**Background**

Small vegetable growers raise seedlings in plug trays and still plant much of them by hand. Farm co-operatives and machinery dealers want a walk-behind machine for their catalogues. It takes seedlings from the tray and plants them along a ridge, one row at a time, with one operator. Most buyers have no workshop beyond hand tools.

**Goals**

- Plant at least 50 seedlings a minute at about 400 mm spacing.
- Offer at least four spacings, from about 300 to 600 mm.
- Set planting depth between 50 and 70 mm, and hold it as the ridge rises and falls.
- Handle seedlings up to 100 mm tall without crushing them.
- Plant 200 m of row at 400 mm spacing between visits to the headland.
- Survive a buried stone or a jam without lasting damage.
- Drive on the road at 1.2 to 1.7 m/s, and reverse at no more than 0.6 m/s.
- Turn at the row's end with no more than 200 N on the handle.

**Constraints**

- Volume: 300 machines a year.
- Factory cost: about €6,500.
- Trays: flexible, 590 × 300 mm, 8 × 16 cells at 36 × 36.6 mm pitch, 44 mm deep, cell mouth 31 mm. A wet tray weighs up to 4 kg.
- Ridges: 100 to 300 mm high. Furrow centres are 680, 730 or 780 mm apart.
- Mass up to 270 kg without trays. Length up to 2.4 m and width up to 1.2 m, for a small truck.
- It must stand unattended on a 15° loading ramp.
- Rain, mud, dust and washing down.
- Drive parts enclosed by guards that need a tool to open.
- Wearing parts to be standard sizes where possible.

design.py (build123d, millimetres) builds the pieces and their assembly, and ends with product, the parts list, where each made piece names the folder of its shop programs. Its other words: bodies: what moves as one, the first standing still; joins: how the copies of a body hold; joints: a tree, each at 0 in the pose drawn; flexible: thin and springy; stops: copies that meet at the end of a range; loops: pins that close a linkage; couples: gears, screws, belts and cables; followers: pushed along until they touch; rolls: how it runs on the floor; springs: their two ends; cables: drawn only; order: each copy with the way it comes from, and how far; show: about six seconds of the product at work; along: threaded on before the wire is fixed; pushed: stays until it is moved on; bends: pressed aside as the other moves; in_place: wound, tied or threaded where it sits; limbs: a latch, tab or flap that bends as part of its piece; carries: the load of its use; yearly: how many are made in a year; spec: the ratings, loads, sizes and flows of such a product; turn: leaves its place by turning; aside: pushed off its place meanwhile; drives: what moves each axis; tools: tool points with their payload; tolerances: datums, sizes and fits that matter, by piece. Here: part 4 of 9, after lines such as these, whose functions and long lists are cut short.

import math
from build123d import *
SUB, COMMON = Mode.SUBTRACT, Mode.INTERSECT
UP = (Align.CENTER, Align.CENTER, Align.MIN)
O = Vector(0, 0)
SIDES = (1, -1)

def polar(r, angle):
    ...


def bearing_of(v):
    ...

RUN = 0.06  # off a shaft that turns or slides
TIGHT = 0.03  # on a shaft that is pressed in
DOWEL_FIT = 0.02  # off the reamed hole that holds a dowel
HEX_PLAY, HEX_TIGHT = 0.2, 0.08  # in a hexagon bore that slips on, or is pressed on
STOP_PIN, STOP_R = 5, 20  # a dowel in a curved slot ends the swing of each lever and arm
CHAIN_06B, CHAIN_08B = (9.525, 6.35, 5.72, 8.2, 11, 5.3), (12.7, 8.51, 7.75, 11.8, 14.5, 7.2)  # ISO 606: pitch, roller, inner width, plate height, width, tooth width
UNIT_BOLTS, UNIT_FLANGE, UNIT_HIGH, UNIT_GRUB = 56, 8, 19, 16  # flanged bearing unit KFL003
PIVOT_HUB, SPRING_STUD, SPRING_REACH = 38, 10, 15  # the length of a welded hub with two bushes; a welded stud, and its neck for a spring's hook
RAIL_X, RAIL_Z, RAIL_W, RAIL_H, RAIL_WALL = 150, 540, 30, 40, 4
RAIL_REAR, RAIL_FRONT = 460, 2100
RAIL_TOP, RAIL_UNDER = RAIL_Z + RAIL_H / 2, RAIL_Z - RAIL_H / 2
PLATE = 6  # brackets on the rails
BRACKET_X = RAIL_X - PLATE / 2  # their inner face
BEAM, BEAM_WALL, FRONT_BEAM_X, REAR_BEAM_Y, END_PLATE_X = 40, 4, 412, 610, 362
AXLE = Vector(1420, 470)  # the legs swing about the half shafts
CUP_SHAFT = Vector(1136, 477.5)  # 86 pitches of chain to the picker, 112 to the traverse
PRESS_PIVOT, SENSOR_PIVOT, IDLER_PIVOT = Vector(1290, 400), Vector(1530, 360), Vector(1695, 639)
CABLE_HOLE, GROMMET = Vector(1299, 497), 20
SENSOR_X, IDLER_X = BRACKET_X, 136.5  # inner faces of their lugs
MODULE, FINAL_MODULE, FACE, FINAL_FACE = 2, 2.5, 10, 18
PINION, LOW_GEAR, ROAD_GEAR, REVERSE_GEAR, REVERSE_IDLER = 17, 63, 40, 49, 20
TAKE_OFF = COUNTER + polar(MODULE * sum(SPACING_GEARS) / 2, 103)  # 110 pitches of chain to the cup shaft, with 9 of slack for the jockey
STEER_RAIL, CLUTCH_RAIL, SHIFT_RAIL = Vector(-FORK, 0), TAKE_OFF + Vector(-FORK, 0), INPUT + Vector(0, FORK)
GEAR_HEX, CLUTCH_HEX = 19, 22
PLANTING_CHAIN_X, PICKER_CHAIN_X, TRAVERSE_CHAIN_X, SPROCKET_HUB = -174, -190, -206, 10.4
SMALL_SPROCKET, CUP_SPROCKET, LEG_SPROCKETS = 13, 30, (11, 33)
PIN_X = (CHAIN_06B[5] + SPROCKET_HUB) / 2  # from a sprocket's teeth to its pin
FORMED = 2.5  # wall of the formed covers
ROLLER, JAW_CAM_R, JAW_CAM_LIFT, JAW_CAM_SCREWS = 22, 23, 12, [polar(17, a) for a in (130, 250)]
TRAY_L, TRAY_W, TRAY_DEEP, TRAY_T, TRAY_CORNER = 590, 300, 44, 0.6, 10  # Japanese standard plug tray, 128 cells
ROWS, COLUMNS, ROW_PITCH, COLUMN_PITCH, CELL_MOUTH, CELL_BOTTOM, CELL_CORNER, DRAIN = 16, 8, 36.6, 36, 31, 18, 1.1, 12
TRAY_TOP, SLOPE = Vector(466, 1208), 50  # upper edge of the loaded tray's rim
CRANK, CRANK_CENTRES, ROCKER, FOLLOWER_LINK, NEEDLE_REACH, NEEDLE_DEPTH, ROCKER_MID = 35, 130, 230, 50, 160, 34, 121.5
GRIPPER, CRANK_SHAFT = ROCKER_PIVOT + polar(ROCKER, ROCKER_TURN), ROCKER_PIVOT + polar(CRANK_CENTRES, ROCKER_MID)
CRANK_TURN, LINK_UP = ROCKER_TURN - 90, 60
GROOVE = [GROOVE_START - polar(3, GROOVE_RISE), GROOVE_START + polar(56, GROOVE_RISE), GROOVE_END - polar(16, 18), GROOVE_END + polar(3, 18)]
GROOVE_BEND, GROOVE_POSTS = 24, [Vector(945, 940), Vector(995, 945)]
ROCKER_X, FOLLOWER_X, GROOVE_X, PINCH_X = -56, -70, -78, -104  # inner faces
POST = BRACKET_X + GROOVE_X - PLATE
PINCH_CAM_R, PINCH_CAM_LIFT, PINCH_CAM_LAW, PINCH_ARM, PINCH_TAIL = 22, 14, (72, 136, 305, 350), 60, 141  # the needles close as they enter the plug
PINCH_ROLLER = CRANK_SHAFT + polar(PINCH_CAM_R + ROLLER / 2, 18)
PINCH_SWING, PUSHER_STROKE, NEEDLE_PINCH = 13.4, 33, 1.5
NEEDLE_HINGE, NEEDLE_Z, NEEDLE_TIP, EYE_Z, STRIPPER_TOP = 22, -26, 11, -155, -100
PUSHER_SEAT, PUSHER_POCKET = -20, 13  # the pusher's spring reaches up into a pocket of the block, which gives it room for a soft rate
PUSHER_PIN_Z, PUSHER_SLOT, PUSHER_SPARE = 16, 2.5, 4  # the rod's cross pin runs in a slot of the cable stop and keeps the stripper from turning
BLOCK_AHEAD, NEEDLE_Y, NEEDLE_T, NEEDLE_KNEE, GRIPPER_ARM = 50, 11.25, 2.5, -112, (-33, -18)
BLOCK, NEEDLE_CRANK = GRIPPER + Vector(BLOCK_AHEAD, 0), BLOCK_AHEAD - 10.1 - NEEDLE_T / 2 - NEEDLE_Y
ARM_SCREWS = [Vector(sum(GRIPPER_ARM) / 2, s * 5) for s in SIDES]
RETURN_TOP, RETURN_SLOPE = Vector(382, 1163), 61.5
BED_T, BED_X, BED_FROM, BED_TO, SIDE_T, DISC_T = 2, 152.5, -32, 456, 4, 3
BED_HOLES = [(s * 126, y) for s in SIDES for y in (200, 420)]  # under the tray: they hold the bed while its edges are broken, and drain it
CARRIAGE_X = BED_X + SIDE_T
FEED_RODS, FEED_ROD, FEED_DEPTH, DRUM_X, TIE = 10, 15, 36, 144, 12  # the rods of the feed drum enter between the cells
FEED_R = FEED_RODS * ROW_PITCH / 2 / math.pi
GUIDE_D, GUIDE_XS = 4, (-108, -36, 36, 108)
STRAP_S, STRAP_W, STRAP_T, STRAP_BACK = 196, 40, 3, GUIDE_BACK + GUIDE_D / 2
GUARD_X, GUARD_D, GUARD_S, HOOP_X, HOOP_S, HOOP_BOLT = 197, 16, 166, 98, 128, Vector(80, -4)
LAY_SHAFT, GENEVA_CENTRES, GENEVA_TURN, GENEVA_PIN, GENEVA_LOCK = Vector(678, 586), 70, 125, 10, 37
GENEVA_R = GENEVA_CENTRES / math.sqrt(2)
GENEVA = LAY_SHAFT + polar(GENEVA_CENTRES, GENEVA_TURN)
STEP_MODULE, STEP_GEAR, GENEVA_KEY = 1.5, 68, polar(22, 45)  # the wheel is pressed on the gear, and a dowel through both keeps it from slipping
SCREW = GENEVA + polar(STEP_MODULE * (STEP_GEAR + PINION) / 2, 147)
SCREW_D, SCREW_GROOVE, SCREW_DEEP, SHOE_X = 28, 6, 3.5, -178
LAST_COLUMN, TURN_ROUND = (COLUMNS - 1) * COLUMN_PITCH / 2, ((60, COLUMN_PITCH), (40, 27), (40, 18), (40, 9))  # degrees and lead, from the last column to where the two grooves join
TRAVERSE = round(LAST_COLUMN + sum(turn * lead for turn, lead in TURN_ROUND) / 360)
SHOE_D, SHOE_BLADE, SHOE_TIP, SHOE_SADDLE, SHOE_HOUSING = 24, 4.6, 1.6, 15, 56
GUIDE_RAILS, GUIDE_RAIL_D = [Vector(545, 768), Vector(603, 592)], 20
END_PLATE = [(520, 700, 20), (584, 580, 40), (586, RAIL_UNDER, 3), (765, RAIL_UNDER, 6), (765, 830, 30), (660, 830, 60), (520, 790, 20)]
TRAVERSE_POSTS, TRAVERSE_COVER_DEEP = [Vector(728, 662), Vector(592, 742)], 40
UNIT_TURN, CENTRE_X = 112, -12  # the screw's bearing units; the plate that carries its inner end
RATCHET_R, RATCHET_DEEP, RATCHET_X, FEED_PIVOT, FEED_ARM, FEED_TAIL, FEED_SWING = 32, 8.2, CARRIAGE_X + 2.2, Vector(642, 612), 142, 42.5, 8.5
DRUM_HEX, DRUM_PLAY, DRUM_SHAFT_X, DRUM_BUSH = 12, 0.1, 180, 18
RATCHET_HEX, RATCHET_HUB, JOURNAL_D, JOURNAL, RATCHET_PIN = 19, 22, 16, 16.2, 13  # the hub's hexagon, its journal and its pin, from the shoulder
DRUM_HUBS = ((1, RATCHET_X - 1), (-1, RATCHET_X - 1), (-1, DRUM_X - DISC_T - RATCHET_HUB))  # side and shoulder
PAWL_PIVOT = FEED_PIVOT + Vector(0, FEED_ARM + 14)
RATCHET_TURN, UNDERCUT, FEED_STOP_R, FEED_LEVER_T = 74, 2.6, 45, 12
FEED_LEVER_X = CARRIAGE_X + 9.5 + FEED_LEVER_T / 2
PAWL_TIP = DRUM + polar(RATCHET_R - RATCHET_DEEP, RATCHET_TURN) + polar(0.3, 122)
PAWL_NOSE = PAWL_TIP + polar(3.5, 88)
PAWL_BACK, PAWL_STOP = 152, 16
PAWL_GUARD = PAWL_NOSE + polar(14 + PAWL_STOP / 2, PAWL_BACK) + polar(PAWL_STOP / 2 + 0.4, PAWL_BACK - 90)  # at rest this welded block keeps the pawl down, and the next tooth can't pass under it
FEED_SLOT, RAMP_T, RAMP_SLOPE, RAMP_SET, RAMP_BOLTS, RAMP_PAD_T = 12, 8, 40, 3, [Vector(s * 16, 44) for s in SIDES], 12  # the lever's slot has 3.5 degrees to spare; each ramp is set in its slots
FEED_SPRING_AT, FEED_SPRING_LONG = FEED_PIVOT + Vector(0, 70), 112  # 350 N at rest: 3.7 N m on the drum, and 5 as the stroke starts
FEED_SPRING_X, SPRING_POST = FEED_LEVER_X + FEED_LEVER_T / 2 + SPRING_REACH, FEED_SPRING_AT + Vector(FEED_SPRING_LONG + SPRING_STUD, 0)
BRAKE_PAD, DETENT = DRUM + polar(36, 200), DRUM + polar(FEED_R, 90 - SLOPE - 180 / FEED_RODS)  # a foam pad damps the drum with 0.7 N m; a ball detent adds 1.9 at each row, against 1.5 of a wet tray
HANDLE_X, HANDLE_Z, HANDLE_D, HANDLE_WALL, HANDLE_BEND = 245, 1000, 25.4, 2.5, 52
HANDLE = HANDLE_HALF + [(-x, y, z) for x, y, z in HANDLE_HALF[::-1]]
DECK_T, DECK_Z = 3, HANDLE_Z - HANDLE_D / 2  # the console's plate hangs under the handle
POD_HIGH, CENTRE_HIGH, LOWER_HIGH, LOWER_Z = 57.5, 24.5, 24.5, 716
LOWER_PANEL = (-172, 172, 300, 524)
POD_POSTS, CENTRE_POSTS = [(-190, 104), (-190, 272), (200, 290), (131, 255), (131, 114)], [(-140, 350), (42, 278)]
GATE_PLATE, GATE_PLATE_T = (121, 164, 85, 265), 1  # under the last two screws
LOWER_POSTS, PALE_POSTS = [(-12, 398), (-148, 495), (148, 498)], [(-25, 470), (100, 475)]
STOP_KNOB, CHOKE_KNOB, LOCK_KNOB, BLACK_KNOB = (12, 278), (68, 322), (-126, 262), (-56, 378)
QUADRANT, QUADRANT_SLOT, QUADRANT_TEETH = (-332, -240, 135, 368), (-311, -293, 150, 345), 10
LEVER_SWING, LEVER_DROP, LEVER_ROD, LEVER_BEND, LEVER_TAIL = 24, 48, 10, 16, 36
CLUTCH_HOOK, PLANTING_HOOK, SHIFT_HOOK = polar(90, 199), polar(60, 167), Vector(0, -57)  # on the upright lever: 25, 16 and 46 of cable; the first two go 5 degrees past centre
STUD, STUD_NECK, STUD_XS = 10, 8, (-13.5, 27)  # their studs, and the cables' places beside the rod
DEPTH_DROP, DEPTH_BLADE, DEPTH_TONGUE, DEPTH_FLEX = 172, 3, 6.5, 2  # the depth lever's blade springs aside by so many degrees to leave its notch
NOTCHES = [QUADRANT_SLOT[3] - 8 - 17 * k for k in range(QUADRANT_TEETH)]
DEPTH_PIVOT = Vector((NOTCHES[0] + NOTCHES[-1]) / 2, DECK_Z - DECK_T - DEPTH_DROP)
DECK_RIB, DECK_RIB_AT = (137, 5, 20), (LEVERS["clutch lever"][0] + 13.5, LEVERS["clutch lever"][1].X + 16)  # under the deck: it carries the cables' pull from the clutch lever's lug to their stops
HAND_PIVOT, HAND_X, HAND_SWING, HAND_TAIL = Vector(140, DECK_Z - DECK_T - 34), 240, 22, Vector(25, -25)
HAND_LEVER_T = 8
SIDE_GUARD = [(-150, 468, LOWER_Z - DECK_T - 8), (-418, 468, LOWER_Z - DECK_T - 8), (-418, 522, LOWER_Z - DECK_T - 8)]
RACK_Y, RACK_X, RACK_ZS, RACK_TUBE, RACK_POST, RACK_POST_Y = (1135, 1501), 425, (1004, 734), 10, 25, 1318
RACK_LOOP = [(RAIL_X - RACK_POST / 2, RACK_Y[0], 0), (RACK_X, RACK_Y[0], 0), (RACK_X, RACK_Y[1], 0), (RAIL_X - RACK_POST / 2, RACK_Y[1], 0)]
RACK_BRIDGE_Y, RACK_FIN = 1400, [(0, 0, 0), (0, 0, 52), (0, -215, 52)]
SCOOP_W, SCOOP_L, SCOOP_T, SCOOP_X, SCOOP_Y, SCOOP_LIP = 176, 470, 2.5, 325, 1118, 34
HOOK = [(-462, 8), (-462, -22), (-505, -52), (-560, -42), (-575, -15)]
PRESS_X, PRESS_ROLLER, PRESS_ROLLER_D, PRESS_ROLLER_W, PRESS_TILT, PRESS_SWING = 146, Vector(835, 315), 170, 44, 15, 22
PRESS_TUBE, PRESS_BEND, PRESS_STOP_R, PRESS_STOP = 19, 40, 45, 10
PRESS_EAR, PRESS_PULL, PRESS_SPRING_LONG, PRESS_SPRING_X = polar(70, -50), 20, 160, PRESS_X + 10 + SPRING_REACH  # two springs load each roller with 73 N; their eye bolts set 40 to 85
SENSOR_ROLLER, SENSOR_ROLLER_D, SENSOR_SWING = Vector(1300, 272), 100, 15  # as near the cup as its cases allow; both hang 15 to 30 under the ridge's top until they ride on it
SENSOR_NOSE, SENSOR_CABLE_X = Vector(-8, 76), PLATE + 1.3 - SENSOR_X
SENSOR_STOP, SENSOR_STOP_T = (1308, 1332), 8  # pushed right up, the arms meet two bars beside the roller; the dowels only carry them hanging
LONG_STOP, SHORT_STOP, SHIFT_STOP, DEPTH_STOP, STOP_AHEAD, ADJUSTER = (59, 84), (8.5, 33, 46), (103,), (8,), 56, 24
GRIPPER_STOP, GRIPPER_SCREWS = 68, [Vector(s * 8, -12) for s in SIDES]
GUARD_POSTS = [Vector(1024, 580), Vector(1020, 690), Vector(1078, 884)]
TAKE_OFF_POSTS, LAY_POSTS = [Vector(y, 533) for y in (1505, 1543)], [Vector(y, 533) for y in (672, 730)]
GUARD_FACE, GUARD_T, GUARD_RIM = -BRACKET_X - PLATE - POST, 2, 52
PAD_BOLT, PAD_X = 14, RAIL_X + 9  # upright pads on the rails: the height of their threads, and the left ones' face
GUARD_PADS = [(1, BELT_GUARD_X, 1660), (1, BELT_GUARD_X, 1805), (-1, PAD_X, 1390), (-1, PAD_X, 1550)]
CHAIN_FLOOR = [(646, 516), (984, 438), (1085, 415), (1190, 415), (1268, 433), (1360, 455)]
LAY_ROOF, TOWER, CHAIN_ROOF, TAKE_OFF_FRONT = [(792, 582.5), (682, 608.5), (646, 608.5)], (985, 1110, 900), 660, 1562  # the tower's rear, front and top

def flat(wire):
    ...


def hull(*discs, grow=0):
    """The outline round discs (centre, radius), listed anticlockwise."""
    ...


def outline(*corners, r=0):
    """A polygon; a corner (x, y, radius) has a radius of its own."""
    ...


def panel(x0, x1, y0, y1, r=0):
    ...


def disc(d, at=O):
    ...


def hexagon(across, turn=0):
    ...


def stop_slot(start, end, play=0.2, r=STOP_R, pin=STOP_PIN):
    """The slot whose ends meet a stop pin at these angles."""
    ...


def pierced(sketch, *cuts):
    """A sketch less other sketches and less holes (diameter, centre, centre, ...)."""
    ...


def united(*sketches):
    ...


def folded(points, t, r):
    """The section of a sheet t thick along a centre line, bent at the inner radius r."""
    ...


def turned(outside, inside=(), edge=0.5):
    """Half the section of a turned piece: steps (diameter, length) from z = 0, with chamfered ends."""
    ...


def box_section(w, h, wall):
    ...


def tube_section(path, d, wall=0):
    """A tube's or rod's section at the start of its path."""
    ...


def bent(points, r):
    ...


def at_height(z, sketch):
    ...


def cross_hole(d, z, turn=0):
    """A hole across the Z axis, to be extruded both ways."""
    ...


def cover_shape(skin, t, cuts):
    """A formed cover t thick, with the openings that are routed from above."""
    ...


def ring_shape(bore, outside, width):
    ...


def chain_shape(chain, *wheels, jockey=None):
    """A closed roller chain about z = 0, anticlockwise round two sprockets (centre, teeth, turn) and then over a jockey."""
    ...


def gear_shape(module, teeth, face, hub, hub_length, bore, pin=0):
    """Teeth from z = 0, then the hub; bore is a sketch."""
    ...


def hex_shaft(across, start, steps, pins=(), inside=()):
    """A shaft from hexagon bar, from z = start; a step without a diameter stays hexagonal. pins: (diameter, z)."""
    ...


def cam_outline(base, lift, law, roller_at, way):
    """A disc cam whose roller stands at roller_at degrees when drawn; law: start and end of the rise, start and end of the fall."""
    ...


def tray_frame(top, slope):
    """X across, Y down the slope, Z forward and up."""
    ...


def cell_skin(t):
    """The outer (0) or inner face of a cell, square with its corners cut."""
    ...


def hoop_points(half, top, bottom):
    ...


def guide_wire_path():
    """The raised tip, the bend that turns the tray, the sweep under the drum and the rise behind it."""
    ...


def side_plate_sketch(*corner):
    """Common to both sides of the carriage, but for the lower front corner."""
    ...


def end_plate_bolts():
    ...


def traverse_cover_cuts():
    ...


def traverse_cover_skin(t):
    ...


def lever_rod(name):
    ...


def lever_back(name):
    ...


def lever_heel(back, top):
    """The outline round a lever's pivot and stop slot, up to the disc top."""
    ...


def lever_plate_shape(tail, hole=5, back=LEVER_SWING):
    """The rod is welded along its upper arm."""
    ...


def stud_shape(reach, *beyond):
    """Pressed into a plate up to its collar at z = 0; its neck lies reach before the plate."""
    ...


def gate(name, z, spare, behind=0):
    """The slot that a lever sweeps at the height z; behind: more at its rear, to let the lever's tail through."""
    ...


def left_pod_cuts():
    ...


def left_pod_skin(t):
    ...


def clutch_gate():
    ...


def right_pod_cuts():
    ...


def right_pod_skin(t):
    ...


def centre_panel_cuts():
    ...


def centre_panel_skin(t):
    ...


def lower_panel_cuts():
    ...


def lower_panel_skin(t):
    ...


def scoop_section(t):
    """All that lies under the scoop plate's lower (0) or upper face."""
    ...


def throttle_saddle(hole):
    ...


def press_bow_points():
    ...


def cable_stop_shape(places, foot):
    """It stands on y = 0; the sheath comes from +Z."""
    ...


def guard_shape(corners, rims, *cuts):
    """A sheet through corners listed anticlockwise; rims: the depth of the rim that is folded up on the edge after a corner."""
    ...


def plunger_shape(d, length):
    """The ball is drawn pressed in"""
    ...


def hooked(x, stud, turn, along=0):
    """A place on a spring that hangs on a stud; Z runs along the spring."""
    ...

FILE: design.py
def make_rocker():
    near, far = Vector(CRANK_CENTRES - CRANK - 1, 0), Vector(CRANK_CENTRES + CRANK + 1, 0)
    with BuildPart() as rocker:
        extrude(pierced(hull((O, 15), (near, 20), (far, 20), (Vector(ROCKER, 0), 15), (far, 20), (near, 20)), (20.2, O, (ROCKER, 0)), hull((near, ROLLER / 2 + 0.12), (far, ROLLER / 2 + 0.12))), PLATE)
    return rocker.part


def make_rocker_boss():
    with BuildPart() as boss:
        revolve(turned([(20, 36)], [(14, 36)]), Axis.Z)
    return boss.part


def make_crank_shaft():
    return hex_shaft(GEAR_HEX, 8.5 - ROCKER_X, [(None, ROCKER_X - PINCH_X + PLATE - 6.5), (17, PINCH_X - PICKER_CHAIN_X - PLATE + 1)], [(5, -PICKER_CHAIN_X - PIN_X)])


def make_crank():
    with BuildPart() as crank:
        extrude(pierced(hull((O, 18), (Vector(CRANK, 0), 10)), hexagon(GEAR_HEX - HEX_TIGHT), (6, (CRANK, 0))), PLATE)
    return crank.part


def make_pinch_cam():
    with BuildPart() as cam:
        extrude(pierced(cam_outline(PINCH_CAM_R, PINCH_CAM_LIFT, PINCH_CAM_LAW, bearing_of(PINCH_ROLLER - CRANK_SHAFT) - CRANK_TURN, 1), hexagon(GEAR_HEX - HEX_TIGHT)), PLATE)
    return cam.part


def make_pinch_lever():
    """Its tail pulls the cable that draws the pusher back."""
    with BuildPart() as lever:
        extrude(pierced(hull((O, 11), (Vector(PINCH_TAIL, 0), 7)), (8, O), (6, (PINCH_ARM, 0)), (4, (PINCH_TAIL, 0))), PLATE)
    return lever.part


def make_pinch_post():
    length = BRACKET_X + PINCH_X - PLATE - 7.1
    with BuildPart() as post:
        revolve(turned([(16, length)], [(8, 16), (6, length - 16)]), Axis.Z)
    return post.part


def make_groove_post():
    with BuildPart() as post:
        revolve(turned([(16, POST)], [(8, 19), (0, POST - 38), (8, 19)]), Axis.Z)
    return post.part


def make_groove_plate():
    with BuildPart() as plate:
        extrude(pierced(hull((GROOVE[0], 23), (GROOVE[1], 25), (GROOVE[3], 23), (GROOVE_POSTS[0], 14)), folded(GROOVE, ROLLER + 0.8, GROOVE_BEND - ROLLER / 2),
                        (ROLLER + 0.8, GROOVE[0], GROOVE[3]), (8.5, *GROOVE_POSTS)), PLATE)
    return plate.part


def make_gripper_shaft():
    with BuildPart() as shaft:
        add(hex_shaft(14, -GRIPPER_ARM[1], [(12 - RUN, GRIPPER_ARM[1] - FOLLOWER_X - 0.3), (None, PLATE + 0.3)]))
        extrude(cross_hole(5, -ARM_SCREWS[0].X, LINK_UP + 90), 10, both=True, mode=SUB)
    return shaft.part


def make_follower_link():
    with BuildPart() as link:
        extrude(pierced(hull((O, 13), (Vector(FOLLOWER_LINK, 0), 9)), hexagon(14 - HEX_TIGHT), (6, (FOLLOWER_LINK, 0))), PLATE)
    return link.part

def make_gripper_arm():
    """About the gripper shaft, which lies along X."""
    left, right = GRIPPER_ARM
    with BuildPart() as arm:
        extrude(Plane.YZ.offset(left) * pierced(panel(-10, BLOCK_AHEAD - 10, -12.5, 12.5), (12, O)), right - left)
        extrude(disc(5, Vector(ARM_SCREWS[0].X, 0)), 13, both=True, mode=SUB)
        extrude([(Plane.XZ.offset(10 - BLOCK_AHEAD) * disc(4, p)).face() for p in ARM_SCREWS], 14, mode=SUB)
    return arm.part


def make_gripper_block():
    """About the pusher's rod; the needles hang on its rear face."""
    with BuildPart() as block:
        extrude(Plane.YZ.offset(GRIPPER_ARM[0]) * panel(-10, 10, -35, 15), 61)
        extrude(disc(6.1), 40, both=True, mode=SUB)
        extrude(at_height(PUSHER_SEAT, disc(PUSHER_POCKET)), -40, mode=SUB)
        for d, places in ((4, [Vector(s * NEEDLE_HINGE, NEEDLE_Z) for s in SIDES] + GRIPPER_SCREWS), (4.5, ARM_SCREWS)):
            extrude([(Plane.XZ * disc(d, p)).face() for p in places], 10, both=True, mode=SUB)
    return block.part


def make_needle():
    length, knee = math.hypot(NEEDLE_REACH + NEEDLE_Z, NEEDLE_HINGE - NEEDLE_TIP), NEEDLE_Z - NEEDLE_KNEE
    flank = [(0, 3, 0), (knee - NEEDLE_CRANK + 9, 3, 0), (knee - 3, 1.5, 0), (length - 4, 1.5, 0)]
    crank = [(x, z + NEEDLE_T / 2) for x, z in ((-7, 0), (knee - NEEDLE_CRANK, 0), (knee, NEEDLE_CRANK), (length + 1, NEEDLE_CRANK))]
    with BuildPart() as needle:
        extrude(Plane.XZ * folded(crank, NEEDLE_T, NEEDLE_T), 7, both=True)
        extrude(pierced(united(disc(12), outline(*[(x, -y, r) for x, y, r in flank], (length, 0, 0.4), *flank[::-1])), (5.1, O)), 2 * NEEDLE_CRANK, mode=COMMON)
    return needle.part


def make_needle_screw():
    with BuildPart() as screw:
        revolve(turned([(4, 7), (4.98, 2.8), (9, 4)]).moved(Pos(0, 0, -7)), Axis.Z)
        extrude(at_height(4.5, hexagon(2.5)), 4, mode=SUB)
    return screw.part


def make_pusher_rod():
    """From the stripper up; its cross pin meets the block when the plug is off."""
    with BuildPart() as rod:
        extrude(at_height(STRIPPER_TOP - 1.5, disc(6)), 27.5 - STRIPPER_TOP)
        extrude(cross_hole(2, PUSHER_PIN_Z, 90), 6, both=True, mode=SUB)
        extrude(cross_hole(2.5, 22), 6, both=True, mode=SUB)  # for the cable
    return rod.part


def make_stripper():
    """The needles run through its two eyes, so that they close as it draws back."""
    eye, back = NEEDLE_TIP + (NEEDLE_HINGE - NEEDLE_TIP) * (NEEDLE_REACH + EYE_Z) / (NEEDLE_REACH + NEEDLE_Z), NEEDLE_CRANK + 24
    with BuildPart() as stripper:
        extrude(Plane.YZ.offset(-16) * folded([(NEEDLE_CRANK + 4, STRIPPER_TOP - 0.75), (back, STRIPPER_TOP - 0.75), (back, EYE_Z + 35), (12, EYE_Z), (-5, EYE_Z)], 1.5, 1.5), 32)
        extrude(at_height(STRIPPER_TOP - 3, disc(6.15, Vector(0, BLOCK_AHEAD - NEEDLE_Y))), 4, mode=SUB)
        extrude(at_height(EYE_Z - 1, united(hull((Vector(0, -8), 7.5), (Vector(0, -1), 7.5)), *[panel(s * eye - 1.95, s * eye + 1.95, -1.6, 1.6) for s in SIDES])), 2, mode=SUB)
    return stripper.part


def make_pusher_spring():
    return ring_shape(9.6, 12, PUSHER_SEAT - STRIPPER_TOP)


def make_tray():
    """The rim lies on z = 0, from y = 0 down the tray."""
    cells = [Pos((i - (COLUMNS - 1) / 2) * COLUMN_PITCH, TRAY_L / 2 + (j - (ROWS - 1) / 2) * ROW_PITCH) for i in range(COLUMNS) for j in range(ROWS)]
    mouth = outline(*[Vector(CELL_MOUTH / 2, s * CELL_MOUTH / 2 * (CELL_CORNER * math.sqrt(2) - 1)).rotate(Axis.Z, 90 * k) for k in range(4) for s in (-1, 1)])
    with BuildPart() as cell:
        add(cell_skin(0))
        add(cell_skin(TRAY_T), mode=SUB)
        extrude(at_height(-TRAY_DEEP, disc(DRAIN)), 1, mode=SUB)
    with BuildPart() as tray:
        extrude(pierced(panel(-TRAY_W / 2, TRAY_W / 2, 0, TRAY_L, TRAY_CORNER), [mouth.moved(at) for at in cells]), -TRAY_T)
        add([cell.part.moved(at) for at in cells])
    return tray.part


def make_tray_bed():
    """Under the cells, with a guiding flange at each side; it stands out above them as a lip."""
    floor, x = -TRAY_DEEP - 0.2 - BED_T / 2, BED_X - BED_T / 2
    with BuildPart() as bed:
        extrude(Plane.XZ.offset(-60) * folded([(-x, 0), (-x, floor), (x, floor), (x, 0)], BED_T, BED_T), 60 - BED_TO)
        extrude(at_height(floor - BED_T / 2, outline((-BED_X, BED_FROM, 22), (BED_X, BED_FROM, 22), (BED_X, 56), (BED_X - 7, 56), (BED_X - 7, 62), (7 - BED_X, 62), (7 - BED_X, 56), (-BED_X, 56))), BED_T)
        with Locations(BED_HOLES):
            Hole(6.6 / 2)
    return bed.part


def make_left_side_plate():
    with BuildPart() as plate:
        extrude(pierced(side_plate_sketch((633, 634, 8), (622, 572, 15)), (6.6, BRAKE_PAD)), SIDE_T)
    return plate.part


def make_right_side_plate():
    half = PAWL_STOP / 2 + 0.1
    window = panel(-half, half, -half, half).rotate(Axis.Z, PAWL_BACK).moved(Pos(PAWL_GUARD))
    with BuildPart() as plate:
        extrude(pierced(side_plate_sketch((664, 634, 8), (664, 592, 6), (630, 572, 15)), window, (16.2, FEED_PIVOT, DETENT), (10.2, FEED_PIVOT + Vector(0, FEED_STOP_R), SPRING_POST)), SIDE_T)
    return plate.part


def make_pawl_stop():
    """Square bar, through the side plate and welded on both faces."""
    with BuildPart() as stop:
        Box(PAWL_STOP, PAWL_STOP, SIDE_T + 10, align=UP)
    return stop.part


def make_detent_boss():
    with BuildPart() as boss:
        revolve(turned([(16, SIDE_T), (20, 10)]), Axis.Z)
        extrude(disc(12), SIDE_T + 10, mode=SUB)
    return boss.part


def make_drum_plunger():
    return plunger_shape(12, 22)


def make_rail_housing():
    with BuildPart() as housing:
        revolve(turned([(30, 20)], [(23, 20)]), Axis.Z)
    return housing.part


def make_shoe_housing():
    with BuildPart() as housing:
        revolve(turned([(36, SIDE_T), (SHOE_HOUSING, 41)], [(SCREW_D + 0.6, 41 + SIDE_T)]).moved(Pos(0, 0, BED_X)), Axis.Z)
        extrude(cross_hole(SHOE_D, -SHOE_X), 30, mode=SUB)
    return housing.part


def shoe_blade():
    """Its outline from below: a boat, pointed at both ends."""
    flanks = [[Vector(s * x, s * y / 2) for x, y in ((-SHOE_D / 2, SHOE_TIP), (0, SHOE_BLADE), (SHOE_D / 2, SHOE_TIP))] for s in SIDES]
    return flat(Wire([edge for a, b in zip(flanks, flanks[::-1]) for edge in (Edge.make_three_point_arc(*a), Edge.make_line(a[2], b[0]))]))


def shoe_pin():
    horn, top = 6, math.sqrt(SHOE_HOUSING ** 2 - SHOE_D ** 2) / 2 - 0.1
    with BuildPart() as pin:
        revolve(turned([(SHOE_D - RUN, top - horn)], edge=0.2).moved(Pos(0, 0, horn)), Axis.Z)
    return pin.part


def make_shoe():
    """A crescent that wraps 115 degrees of the screw, twice a crossing of the grooves; the turn-round swivels it at each end."""
    with BuildPart() as shoe:
        add(shoe_pin())
        extrude(pierced(disc(2 * SHOE_D), shoe_blade()), SCREW_D / 2 + 0.3, mode=SUB)
        extrude(cross_hole(2 * SHOE_SADDLE, SCREW_D / 2 - SCREW_DEEP + 0.8 - SHOE_SADDLE, 90), SHOE_D, both=True, mode=SUB)
    return shoe.part


def make_shoe_clip():
    with BuildPart() as clip:
        extrude(pierced(united(disc(SHOE_HOUSING + 1.6), panel(-3.8, 3.8, 20, 36)), (SHOE_HOUSING, O), panel(-3, 3, 20, 37)), 6, both=True)
    return clip.part


def make_tie_tube():
    return ring_shape(TIE - 3, TIE, 2 * CARRIAGE_X)


def make_guide_wire():
    path = guide_wire_path()
    with BuildPart() as wire:
        sweep(tube_section(path, GUIDE_D), path)
    return wire.part


def make_holding_bar():
    with BuildPart() as bar:
        extrude(disc(6), 170)
    return bar.part


def make_guard_strap():
    with BuildPart() as strap:
        extrude(pierced(panel(-GUARD_X - 8, GUARD_X + 8, -STRAP_W / 2, STRAP_W / 2, 4), (7, *[(s * HOOP_BOLT.X, HOOP_BOLT.Y) for s in SIDES])), STRAP_T)
    return strap.part


def make_tray_guard():
    path = bent(hoop_points(GUARD_X, GUARD_S, STRAP_S + 36), 26)
    with BuildPart() as guard:
        sweep(tube_section(path, GUARD_D, 1.5), path)
    return guard.part


def make_tray_hoop():
    path = bent(hoop_points(HOOP_X, HOOP_S, STRAP_S + 10), 12)
    with BuildPart() as hoop:
        sweep(tube_section(path, 8), path)
    return hoop.part


def hoop_bolt_at(s, z):
    """X outward; z counts from the strap's front face."""
    return tray_frame(RETURN_TOP, RETURN_SLOPE) * Pos(s * HOOP_BOLT.X, STRAP_S + HOOP_BOLT.Y, z - STRAP_BACK) * Rot(0, 0, 90 - 90 * s)


def make_hoop_tab():
    with BuildPart() as tab:
        extrude(pierced(panel(-10, HOOP_X - HOOP_BOLT.X - 4, -10, 10, 1), (6, O)), PLATE)
    return tab.part


def make_square_washer():
    with BuildPart() as washer:
        extrude(pierced(panel(-10, 10, -10, 10, 1), (6.6, O)), 2)
    return washer.part


def make_drum_disc():
    with BuildPart() as wheel:
        extrude(pierced(disc(2 * FEED_R + FEED_ROD + 7), (JOURNAL_D + 0.2, O), (FEED_ROD + 0.2, *[polar(FEED_R, 360 * k / FEED_RODS) for k in range(FEED_RODS)]),
                        (5, *[polar(FEED_R, 360 * (k + 0.5) / FEED_RODS) for k in range(FEED_RODS)])), DISC_T)  # the detent's ball drops into the small holes
    return wheel.part


def make_feed_rod():
    return ring_shape(FEED_ROD - 2, FEED_ROD, 2 * DRUM_X)


def make_drum_shaft():
    with BuildPart() as shaft:
        extrude(hexagon(DRUM_HEX), DRUM_SHAFT_X, both=True)
        for s, x in DRUM_HUBS:
            extrude(cross_hole(4, s * (x + RATCHET_PIN), 90), DRUM_HEX, both=True, mode=SUB)
    return shaft.part


def make_ratchet():
    pitch, first = 360 / FEED_RODS, RATCHET_TURN + SLOPE - 90
    teeth = [p for k in range(FEED_RODS) for p in (polar(RATCHET_R, first + pitch * k + UNDERCUT), (*tuple(polar(RATCHET_R - RATCHET_DEEP, first + pitch * k))[:2], 0.6))]
    with BuildPart() as ratchet:
        extrude(pierced(outline(*teeth), hexagon(RATCHET_HEX - HEX_TIGHT)), 8)
    return ratchet.part


def make_ratchet_hub():
    with BuildPart() as hub:
        add(hex_shaft(RATCHET_HEX, -JOURNAL, [(JOURNAL_D - RUN, JOURNAL), (None, RATCHET_HUB)]))
        extrude(hexagon(DRUM_HEX + DRUM_PLAY), RATCHET_HUB, both=True, mode=SUB)
        extrude(cross_hole(4, RATCHET_PIN, 90), RATCHET_HEX, both=True, mode=SUB)
    return hub.part


def make_feed_lever_boss():
    with BuildPart() as boss:
        revolve(turned([(16, SIDE_T), (30, 9.4), (15 - RUN, PIVOT_HUB + 0.3), (14.3, 1.1), (15 - RUN, 2.2)]), Axis.Z)
    return boss.part


def make_stop_post():
    with BuildPart() as post:
        revolve(turned([(10, SIDE_T), (18, 9.2), (8, FEED_LEVER_T)]), Axis.Z)
    return post.part


def make_feed_lever():
    """A roller under its tail climbs the ramps."""
    tip, belly = PAWL_PIVOT - FEED_PIVOT, polar(FEED_STOP_R, 90 - FEED_SLOT / 2)
    shape = united(panel(-9, 9, -FEED_TAIL, 0, 1), hull((O, 18), (belly, 21), (tip, 8), (belly, 21)))
    with BuildPart() as lever:
        extrude(pierced(shape, (24.2, O), (6, tip), (8.2, FEED_SPRING_AT - FEED_PIVOT), stop_slot(90 - FEED_SLOT, 90, 0.2, FEED_STOP_R, 8)), FEED_LEVER_T)
        extrude(Plane.XZ.offset(FEED_TAIL) * disc(6, Vector(0, FEED_LEVER_T / 2)), -11, mode=SUB)
    return lever.part


def make_pawl():
    tip, nose = PAWL_TIP - PAWL_PIVOT, PAWL_NOSE - PAWL_PIVOT
    with BuildPart() as pawl:
        extrude(pierced(united(disc(18), outline((0, -5), tip + polar(40, 160), (tip.X, tip.Y, 0.8), (nose.X, nose.Y, 0.8), nose + polar(46, PAWL_BACK), (0, 7), r=3)), (8, O)), 5)
    return pawl.part


def make_feed_spring():
    return ring_shape(18, 26, FEED_SPRING_LONG)


def make_spring_post():
    with BuildPart() as post:
        revolve(turned([(10, SIDE_T), (22, FEED_SPRING_X - SPRING_REACH - CARRIAGE_X), (SPRING_STUD, SPRING_REACH - 2.5), (7, 5), (SPRING_STUD, 3)]), Axis.Z)
    return post.part


def make_brake_pad():
    with BuildPart() as pad:
        revolve(turned([(6, 10), (20, 12)], edge=0.8).moved(Pos(0, 0, -10)), Axis.Z)
    return pad.part


def make_feed_ramp():
    """About the lever's pivot at the end of the traverse; the roller climbs the finger in the last 12."""
    top = Vector(-ROLLER / 2, -FEED_TAIL - 1.5).rotate(Axis.Z, FEED_SWING).X
    foot = Vector(0, top) - polar(16, RAMP_SLOPE)
    shape = outline((foot.X, -28), (32, -28, 4), (32, 62, 6), (-32, 62, 6), (-32, 24, 6), (14, 24, 8), (14, top, 3), (0, top), foot, r=1)
    with BuildPart() as ramp:
        extrude(pierced(shape, *[hull((p - Vector(0, RAMP_SET), 4.25), (p + Vector(0, RAMP_SET), 4.25)) for p in RAMP_BOLTS]), RAMP_T / 2, both=True)
    return ramp.part


def make_ramp_pad():
    with BuildPart() as pad:
        extrude(pierced(panel(-28, 28, REAR_BEAM_Y + BEAM / 2 - FEED_PIVOT.X, 58, 1), (8, *RAMP_BOLTS)), RAMP_PAD_T)
    return pad.part


def ramp_at(s, z):
    return Pos(FEED_LEVER_X + s * TRAVERSE, FEED_PIVOT.X, RAIL_TOP + z)


def make_left_end_plate():
    with BuildPart() as plate:
        extrude(pierced(outline(*END_PLATE), (24, LAY_SHAFT, SCREW), (12, GENEVA), (8.5, *GUIDE_RAILS), (6, *end_plate_bolts()), (5, *TRAVERSE_POSTS)), PLATE)
    return plate.part


def make_right_end_plate():
    with BuildPart() as plate:
        extrude(pierced(outline((575, RAIL_UNDER - 4), (640, RAIL_UNDER - 4), (630, 600), (618, 690), (565, 792), (522, 782), r=10), (GUIDE_RAIL_D + 0.15, *GUIDE_RAILS), (SCREW_D + 2, SCREW)), PLATE)
    return plate.part


def make_screw_stand():
    bolts = end_plate_bolts()[:2]
    with BuildPart() as stand:
        extrude(pierced(outline((580, RAIL_TOP, 1), (630, RAIL_TOP, 1), (622, 640), bolts[0] + Vector(12, 14), bolts[0] + Vector(-13, 6), SCREW + Vector(-26, -8), r=8), (SCREW_D + 1, SCREW), (GUIDE_RAIL_D + 1, GUIDE_RAILS[1]), (6, *bolts)), PLATE)
    return stand.part


def make_lay_shaft_stand():
    low = RAIL_TOP - LAY_SHAFT.Y
    with BuildPart() as stand:
        extrude(pierced(outline((-46, low, 1), (46, low, 1), (46, 10), (0, 24, 20), (-46, 10), r=8), (24, O), (6, (UNIT_BOLTS / 2, 0), (-UNIT_BOLTS / 2, 0))), PLATE)
    return stand.part


def make_guide_rail():
    with BuildPart() as rail:
        extrude(at_height(-END_PLATE_X, disc(GUIDE_RAIL_D)), 2 * END_PLATE_X + PLATE + 2)
        extrude(at_height(-END_PLATE_X, disc(8)), 16, mode=SUB)
    return rail.part


def groove_run(turn, lead, hand):
    """So many degrees of the screw's groove, rising from +X; the left hand's floor lies a trace deeper."""
    root = SCREW_D / 2 - SCREW_DEEP
    section = (Plane.XZ * panel(root + 0.02 * hand, SCREW_D / 2 + 1, -(SCREW_GROOVE + RUN) / 2, (SCREW_GROOVE + RUN) / 2)).face()
    return Solid.sweep(section, Wire([Edge.make_helix(lead, lead * turn / 360, root, lefthand=hand < 0)]), is_frenet=True)


def make_reversing_screw():
    """Along +Z from the left. One endless groove: out on the right hand, round a closed curve, and back on the left hand."""
    start, body = -END_PLATE_X - 28, (-END_PLATE_X + UNIT_HIGH + 0.5, CENTRE_X - 14)
    with BuildPart() as screw:
        revolve(turned([(12, 22), (17, body[0] - start - 22), (SCREW_D, body[1] - body[0]), (17, CENTRE_X + PLATE + UNIT_HIGH - body[1])]).moved(Pos(0, 0, start)), Axis.Z)
        extrude(cross_hole(4, -END_PLATE_X - PLATE - 16), 10, both=True, mode=SUB)
        for hand in SIDES:
            z = angle = 0
            for turn, lead in [(180, COLUMN_PITCH)] * (COLUMNS - 1) + list(TURN_ROUND):
                for end in (0, 180):
                    add(groove_run(turn, lead, hand).moved(Pos(0, 0, SHOE_X) * Rot(end, 0, 0) * Pos(0, 0, z) * Rot(0, 0, hand * angle)), mode=SUB)
                z, angle = z + lead * turn / 360, angle + turn
    return screw.part


def make_lay_shaft():
    return hex_shaft(GEAR_HEX, BRACKET_X, [(17, END_PLATE_X + PLATE + 11 - BRACKET_X), (None, 20)], [(5, -TRAVERSE_CHAIN_X - PIN_X)])


def make_geneva_lock():
    with BuildPart() as lock:
        extrude(pierced(disc(2 * GENEVA_LOCK), hexagon(GEAR_HEX - HEX_TIGHT), (2 * GENEVA_R + 5, (GENEVA_CENTRES, 0))), PLATE)
    return lock.part


def make_geneva_crank():
    with BuildPart() as crank:
        extrude(pierced(hull((O, 18), (Vector(GENEVA_R, 0), 10)), hexagon(GEAR_HEX - HEX_TIGHT), (GENEVA_PIN - DOWEL_FIT, (GENEVA_R, 0))), PLATE)
    return crank.part


def make_geneva_wheel():
    w = GENEVA_PIN / 2 + 0.3
    slots = [hull((polar(GENEVA_CENTRES - GENEVA_R - 0.3, 90 * k), w), (polar(GENEVA_CENTRES, 90 * k), w)) for k in range(4)]
    with BuildPart() as wheel:
        extrude(pierced(disc(2 * GENEVA_R + 0.6), *slots, (2 * GENEVA_LOCK + 0.9, *[polar(GENEVA_CENTRES, 45 + 90 * k) for k in range(4)]), (22, O), (5 - DOWEL_FIT, GENEVA_KEY)), PLATE)
    return wheel.part


def make_step_gear():
    with BuildPart() as gear:
        add(gear_shape(STEP_MODULE, STEP_GEAR, FACE, 22 + TIGHT, 9, disc(14)))
        extrude(disc(5.2, GENEVA_KEY), FACE, mode=SUB)
    return gear.part


def make_step_pinion():
    return gear_shape(STEP_MODULE, PINION, FACE, 20, 10, disc(12.02), 4)


def make_geneva_stud():
    with BuildPart() as stud:
        revolve(turned([(12 - RUN, 2), (11.5, 1.1), (12 + TIGHT, PLATE), (12 - RUN, 20.3), (18, 2.5)]).moved(Pos(0, 0, -3.1)), Axis.Z)
    return stud.part


def make_traverse_chain():
    return chain_shape(CHAIN_06B, (LAY_SHAFT, SMALL_SPROCKET, GENEVA_TURN), (CUP_SHAFT, SMALL_SPROCKET, 90))


def make_traverse_cover():
    return cover_shape(traverse_cover_skin, 2, traverse_cover_cuts())


def make_handle():
    path = bent(HANDLE, HANDLE_BEND)
    with BuildPart() as handle:
        sweep(tube_section(path, HANDLE_D, HANDLE_WALL), path)
    return handle.part


def make_console_deck():
    shape = outline((-268, 100), (-166, 84), (-166, 214), (-150, 214), (-146, 190), (-122, 190), (-118, 214), (92, 214), (92, 205), (110, 78), (164, 78), (170, 64), (210, 64), (218, 95), (218, 134),
                    (270, 134), (270, 250), (224, 250), (208, 385), (-208, 385), (-224, 250), (-268, 250), r=4)
    gates = [gate("lift lever", DECK_Z, 4), gate("clutch lever", DECK_Z, 36, 38), gate("planting lever", DECK_Z, 4, 22), gate("roll lever", DECK_Z, 4)]
    with BuildPart() as deck:
        extrude(pierced(shape, *gates, (5, *POD_POSTS, *CENTRE_POSTS), (44, STOP_KNOB), (GROMMET, CHOKE_KNOB, LOCK_KNOB)), DECK_T)
    return deck.part


def make_deck_rib():
    """Flat bar, on edge."""
    with BuildPart() as rib:
        Box(*DECK_RIB, align=(Align.MIN, Align.CENTER, Align.MAX))
    return rib.part


def make_left_pod():
    return cover_shape(left_pod_skin, FORMED, left_pod_cuts())


def make_right_pod():
    return cover_shape(right_pod_skin, FORMED, right_pod_cuts())


def make_gate_plate():
    """Takes the wear of the clutch lever in its slot."""
    with BuildPart() as plate:
        extrude(pierced(panel(*GATE_PLATE, 6), clutch_gate(), (5.5, *POD_POSTS[3:])), GATE_PLATE_T)
    return plate.part


def make_centre_panel():
    return cover_shape(centre_panel_skin, FORMED, centre_panel_cuts())


def make_stop_switch():
    with BuildPart() as switch:
        revolve(Plane.XZ * outline((0, -34), (10.5, -34), (10.5, -14), (11, -13), (11, 0), (21, 0), (21, 10, 5), (0, 12)), Axis.Z)
        extrude(at_height(9, hull((polar(-14, 60), 3), (polar(14, 60), 3))), 9, taper=5)  # finger rib
    return switch.part


def make_switch_nut():
    return ring_shape(22, 29, 6)


def make_choke_knob():
    with BuildPart() as knob:
        revolve(Plane.XZ * outline((0, -16), (4, -16), (4, -10), (6, -10), (6, 0), (9, 0), (9, 3), (12, 5), (12, 13, 3), (0, 14)), Axis.Z)
    return knob.part


def make_knob_nut():
    with BuildPart() as nut:
        extrude(pierced(hexagon(15), (12, O)), 3)
    return nut.part


def make_throttle_lever():
    with BuildPart() as lever:
        add(throttle_saddle(4))
        extrude(at_height(14, panel(-8, 12, -8, 8)), 12)
        extrude(at_height(26, disc(30, Vector(4, 4))), 9)
        extrude(at_height(35, hull((Vector(4, 4), 11), (Vector(8, -62), 7))), 8, taper=12)
    return lever.part


def make_throttle_strap():
    return throttle_saddle(4.5)


def make_quadrant():
    x1 = QUADRANT_SLOT[1]
    notches = [panel(x1 - 1, x1 + 9, y - 4.5, y + 4.5, 2) for y in NOTCHES]
    with BuildPart() as quadrant:
        extrude(pierced(panel(QUADRANT[0], -268, *QUADRANT[2:], 5), panel(*QUADRANT_SLOT, 2), *notches), DECK_T)
    return quadrant.part


def make_lever_lug():
    with BuildPart() as lug:
        extrude(pierced(outline((-13, -STOP_R - 9, 10), (13, -STOP_R - 9, 10), (16, LEVER_DROP), (-16, LEVER_DROP), r=1), (6, O), (STOP_PIN - DOWEL_FIT, (0, -STOP_R))), PLATE)
    return lug.part


def make_lever_plate():
    return lever_plate_shape(Vector(0, -LEVER_TAIL))


def make_clutch_plate():
    return lever_plate_shape(CLUTCH_HOOK, STUD, lever_back("clutch lever"))


def make_planting_plate():
    return lever_plate_shape(PLANTING_HOOK, STUD, lever_back("planting lever"))


def make_clutch_stud():
    """The idler's cable pulls on one side of the plate and the brake's on the other."""
    return stud_shape(LEVER_ROD / 2 - STUD_XS[0], (STUD_NECK, STUD_XS[1] - LEVER_ROD / 2 - 7.5), (5.5, 3), (STUD_NECK, 2.5))


def make_planting_stud():
    return stud_shape(LEVER_ROD / 2 - STUD_XS[0])


def make_depth_blade():
    """Its tongue lies in a notch of the quadrant; the rod is welded on below the tongue."""
    tail, tongue = Vector(0, -LEVER_TAIL), panel(-DEPTH_TONGUE / 2, DEPTH_TONGUE / 2, 0, DEPTH_DROP + 23, 2)
    shape = united(lever_heel(LEVER_SWING, (Vector(0, DEPTH_DROP - 12), 8)), hull((O, 12), (tail, 7)), tongue)
    with BuildPart() as blade:
        extrude(pierced(shape, (8, O), (5, tail), stop_slot(-90 - LEVER_SWING, -90 + LEVER_SWING)), DEPTH_BLADE)
    return blade.part


def make_depth_lug():
    """Hangs from the quadrant's front end."""
    front = QUADRANT[3] - DEPTH_PIVOT.X
    shape = outline((-13, -STOP_R - 9, 10), (STOP_AHEAD + 16, -LEVER_TAIL - 20, 8), (front, DEPTH_DROP), (front - 22, DEPTH_DROP), (44, 14, 20), (-13, 14, 10), r=1)
    with BuildPart() as lug:
        extrude(pierced(shape, (6, O), (STOP_PIN - DOWEL_FIT, (0, -STOP_R))), PLATE)
    return lug.part


def make_shift_plate():
    return lever_plate_shape(SHIFT_HOOK)


def make_friction_washer():
    return ring_shape(8.1, 18, 6.5)


def make_lift_rod():
    return lever_rod("lift lever")


def make_clutch_rod():
    return lever_rod("clutch lever")


def make_planting_rod():
    return lever_rod("planting lever")


def make_roll_rod():
    return lever_rod("roll lever")


def make_depth_rod():
    return lever_rod("depth lever")


def make_shift_rod():
    return lever_rod("shift lever")


def make_hand_lever_lug():
    top = DECK_Z - DECK_T - HAND_PIVOT.Y
    with BuildPart() as lug:
        extrude(pierced(outline((-12, -13, 10), (30, -13, 10), (36, top), (-4, top), r=1), (6, O), (STOP_PIN - DOWEL_FIT, (STOP_R, 0))), PLATE)
    return lug.part


def make_hand_lever():
    with BuildPart() as lever:
        extrude(pierced(outline((34, -34, 6), (34, 22, 10), (-14, 14, 12), (-70, -22, 80), (-146, -50, 4), (-142, -62, 4), (-62, -40, 80), (-6, -14, 12), (16, -34, 6)), (8, O), (4, HAND_TAIL), stop_slot(0, HAND_SWING, 1.1)), HAND_LEVER_T)
    return lever.part


def make_lower_stay():
    top = LOWER_Z - DECK_T
    with BuildPart() as stay:
        extrude(outline((RAIL_REAR + 2, RAIL_TOP), (RAIL_REAR + 45, RAIL_TOP), (RAIL_REAR + 45, top), (400, top), (400, top - 14), (RAIL_REAR + 2, top - 50, 30), r=1), PLATE)
    return stay.part


def make_lower_deck():
    with BuildPart() as deck:
        extrude(pierced(panel(*LOWER_PANEL, 26), gate("shift lever", LOWER_Z, 4), (5, *LOWER_POSTS, *PALE_POSTS, BLACK_KNOB)), DECK_T)
    return deck.part


def make_lower_panel():
    return cover_shape(lower_panel_skin, FORMED, lower_panel_cuts())


def make_pale_plate():
    with BuildPart() as plate:
        extrude(pierced(outline((-20, 412), (104, 412), (138, 478), (134, 512), (-52, 512), (-66, 478), r=18), (5.5, *PALE_POSTS)), 2)
    return plate.part


def make_black_knob():
    with BuildPart() as knob:
        revolve(Plane.XZ * outline((0, -9), (2.5, -9), (2.5, 0), (6, 0), (6, 32), (19, 40, 3), (19, 53, 6), (0, 56)), Axis.Z)
    return knob.part


def make_side_guard():
    path = bent(SIDE_GUARD, 30)
    with BuildPart() as guard:
        sweep(tube_section(path, GUARD_D, 1.5), path)
    return guard.part


def make_guard_plate():
    with BuildPart() as plate:
        extrude(pierced(outline((-418, 468, 26), (-240, 468), (-240, 520), (-418, 520), r=2), *[panel(x, x + 5, 482, 500, 1.5) for x in range(-345, -255, 11)]), DECK_T)
    return plate.part


def make_rack_post():
    with BuildPart() as post:
        extrude(box_section(RACK_POST, RACK_POST, 2.5), RACK_ZS[0] - RACK_POST - RAIL_TOP)
    return post.part


def make_upper_rack_beam():
    with BuildPart() as beam:
        extrude(box_section(RACK_POST, RACK_POST, 2.5), RACK_Y[1] - RACK_Y[0] + 16)
    return beam.part


def make_lower_rack_beam():
    """Half of a beam, before or behind the post."""
    with BuildPart() as beam:
        extrude(box_section(RACK_POST, RACK_POST, 2.5), (RACK_Y[1] - RACK_Y[0] - RACK_POST) / 2 + 8)
    return beam.part


def make_rack_loop():
    path = bent(RACK_LOOP, 22)
    with BuildPart() as loop:
        sweep(tube_section(path, RACK_TUBE), path)
    return loop.part


def make_rack_bridge():
    with BuildPart() as bridge:
        extrude(disc(6), RAIL_X + 10, both=True)
    return bridge.part


def make_rack_fin():
    path = bent(RACK_FIN, 10)
    with BuildPart() as fin:
        sweep(tube_section(path, 6), path)
    return fin.part


def make_hook_arm():
    with BuildPart() as arm:
        extrude(disc(RACK_TUBE), -HOOK[0][0] - 1.5 - RACK_X + 45)
    return arm.part


def make_tray_hook():
    """Empty trays hang in these."""
    with BuildPart() as hook:
        extrude(Plane.XZ * folded(HOOK, 3, 6), 14, both=True)
    return hook.part

def make_scoop_plate():
    """Slides under a tray to lift it off the nursery bed."""
    half = SCOOP_W / 2
    shape = outline((-half, 0), (half, 0), (half, SCOOP_L - 6), (half - 14, SCOOP_L - 6), (half - 36, SCOOP_L + SCOOP_LIP), (36 - half, SCOOP_L + SCOOP_LIP), (14 - half, SCOOP_L - 6), (-half, SCOOP_L - 6), r=5)
    with BuildPart() as scoop:
        add(scoop_section(SCOOP_T))
        add(scoop_section(0), mode=SUB)
        extrude(pierced(shape, hull((Vector(-18, 412), 32), (Vector(18, 412), 32)), *[panel(x - 6, x + 6, 335, 355, 2) for x in (-72, 72)], (6, (-72, 10), (72, 10))), 60, mode=COMMON)
    return scoop.part


def make_press_bow():
    path = bent(press_bow_points(), PRESS_BEND)
    with BuildPart() as bow:
        sweep(tube_section(path, PRESS_TUBE, 2), path)
    return bow.part


def make_press_arm_plate():
    shape = united(hull((Vector(-95, -38), 12), (O, 14), (polar(PRESS_STOP_R, 90), 12), (polar(PRESS_STOP_R, 90 + PRESS_SWING), 12)), hull((O, 16), (PRESS_EAR, 10)))
    with BuildPart() as plate:
        extrude(pierced(shape, (6, O), (8.2, PRESS_EAR), stop_slot(90, 90 + PRESS_SWING, r=PRESS_STOP_R, pin=PRESS_STOP)), PLATE)
    return plate.part


def make_press_spring():
    return ring_shape(20, 29, PRESS_SPRING_LONG)


def press_spring_at(s, along=0):
    return hooked(s * PRESS_SPRING_X, PRESS_PIVOT + PRESS_EAR, PRESS_PULL, along)


def make_eye_bolt():
    with BuildPart() as bolt:
        Torus(10, 3, rotation=(0, 90, 0))
        revolve(turned([(5, 5), (6, 50)]).moved(Pos(0, 0, 10)), Axis.Z)
    return bolt.part


def make_spring_tab():
    """Welded on the outside of a sensor lug."""
    with BuildPart() as tab:
        extrude(pierced(panel(-11, PRESS_SPRING_X - SENSOR_X - PLATE, -14, 14, 1), (6.6, O)), PLATE)
    return tab.part


def make_press_stub():
    with BuildPart() as stub:
        revolve(turned([(18, 24), (12 - RUN, PRESS_ROLLER_W + 0.4), (11.5, 1.1), (12 - RUN, 2)]), Axis.Z)
    return stub.part


def make_press_roller():
    r, w = PRESS_ROLLER_D / 2, PRESS_ROLLER_W
    with BuildPart() as roller:
        revolve(Plane.XZ * outline((6, 0), (16, 0), (20, 12), (52, 12), (58, 0), (r, 0, 12), (r, w, 12), (58, w), (52, w - 12), (20, w - 12), (16, w), (6, w)), Axis.Z)
    return roller.part


def sensor_beam():
    return hull((SENSOR_ROLLER - SENSOR_PIVOT, 12), (O, 15))


def make_sensor_stop():
    """About the sensor's pivot; its foot is cut to the raised arm."""
    rear, front = [y - SENSOR_PIVOT.X for y in SENSOR_STOP]
    with BuildPart() as stop:
        extrude(pierced(panel(rear, front, -20, RAIL_UNDER - SENSOR_PIVOT.Y, 1), sensor_beam().rotate(Axis.Z, -SENSOR_SWING)), SENSOR_STOP_T)
    return stop.part


def make_sensor_arm():
    """The valve's cable hooks into its nose."""
    roller = SENSOR_ROLLER - SENSOR_PIVOT
    with BuildPart() as arm:
        extrude(pierced(united(sensor_beam(), hull((O, 15), (SENSOR_NOSE, 7))), (8, O), (8.5, roller), (4, SENSOR_NOSE), (16.2, roller * 0.5), stop_slot(90, 90 + SENSOR_SWING + 5)), PLATE)
    return arm.part


def make_sensor_tie():
    return ring_shape(12, 16, 2 * SENSOR_X - 0.2)


def make_sensor_axle():
    length = 2 * SENSOR_X - 12.2
    with BuildPart() as axle:
        revolve(turned([(14, length)], [(8, 18), (0, length - 36), (8, 18)]), Axis.Z)
    return axle.part


def make_sensor_roller():
    r, w = SENSOR_ROLLER_D / 2, SENSOR_X - 7
    with BuildPart() as roller:
        revolve(Plane.XZ * outline((7.1, -w), (14, -w), (16, 3 - w), (r, 3 - w, 10), (r, w - 3, 10), (16, w - 3), (14, w), (7.1, w)), Axis.Z)
    return roller.part


def make_long_cable_stop():
    return cable_stop_shape(LONG_STOP, 22)


def make_short_cable_stop():
    return cable_stop_shape(SHORT_STOP, 22)


def make_shift_cable_stop():
    return cable_stop_shape(SHIFT_STOP, 30)


def make_depth_cable_stop():
    return cable_stop_shape(DEPTH_STOP, 22)


def make_cable_adjuster():
    """Crimped on its sheath, so that the wire can push as well as pull."""
    with BuildPart() as adjuster:
        revolve(turned([(6, ADJUSTER - 4)]).moved(Pos(0, 0, -6)), Axis.Z)
        extrude(at_height(ADJUSTER - 10, hexagon(8)), 10)
        Hole(1.4)
        extrude(at_height(ADJUSTER, disc(5)), -9, mode=SUB)
    return adjuster.part


def make_gripper_cable_stop():
    slot = hull(*[(Vector(0, PUSHER_PIN_Z + z), PUSHER_SLOT / 2) for z in (-PUSHER_SPARE, PUSHER_STROKE + PUSHER_SPARE)])
    with BuildPart() as stop:
        extrude(Plane.YZ.offset(-13) * folded([(-11, -18), (-11, GRIPPER_STOP), (9, GRIPPER_STOP)], 2, 2), 26)
        extrude(at_height(GRIPPER_STOP - 2, disc(6.4)), 4, mode=SUB)
        extrude([(Plane.XZ * disc(4.5, p)).face() for p in GRIPPER_SCREWS], 15, mode=SUB)
        extrude(Plane.XZ * slot, 15, mode=SUB)
    return stop.part


def make_chain_guard():
    (rear, front, top), deep = TOWER, POST - 1
    corners = [(rear, CHAIN_FLOOR[1][1]), *CHAIN_FLOOR[2:4], CHAIN_FLOOR[5], (CHAIN_FLOOR[5][0], CHAIN_ROOF + 5), (front + 8, CHAIN_ROOF + 5), (front, CHAIN_ROOF + 7), (front, top), (rear, top), (rear, LAY_ROOF[0][1] + 5, 0)]
    return guard_shape(corners, dict.fromkeys((6, 7, 8), deep), (8.5, *GUARD_POSTS))


def make_take_off_guard():
    """It lifts off for the shear pin."""
    rear = CHAIN_FLOOR[5][0] + 2
    return guard_shape([(rear, 502), (TAKE_OFF_FRONT, 522), (TAKE_OFF_FRONT, CHAIN_ROOF), (rear, CHAIN_ROOF)], dict.fromkeys((1, 2), GUARD_RIM), (8.5, *TAKE_OFF_POSTS))


def make_take_off_wall():
    """Behind the take-off sprocket, round its pillow block."""
    at = AXLE + TAKE_OFF
    cuts = united(disc(48, at), panel(at.X - 45, at.X + 45, RAIL_UNDER, at.Y - 9, 2)), (12, (AXLE.X + CLUTCH_RAIL.X, RAIL_TOP + SHORT_STOP[2]))
    with BuildPart() as wall:
        extrude(pierced(panel(CHAIN_FLOOR[5][0] - 2, TAKE_OFF_FRONT + 5, RAIL_TOP + 1, CHAIN_ROOF + 5, 3), *cuts, (6.6, *[(y, RAIL_TOP + PAD_BOLT) for hand, _, y in GUARD_PADS if hand < 0])), GUARD_T)
    return wall.part
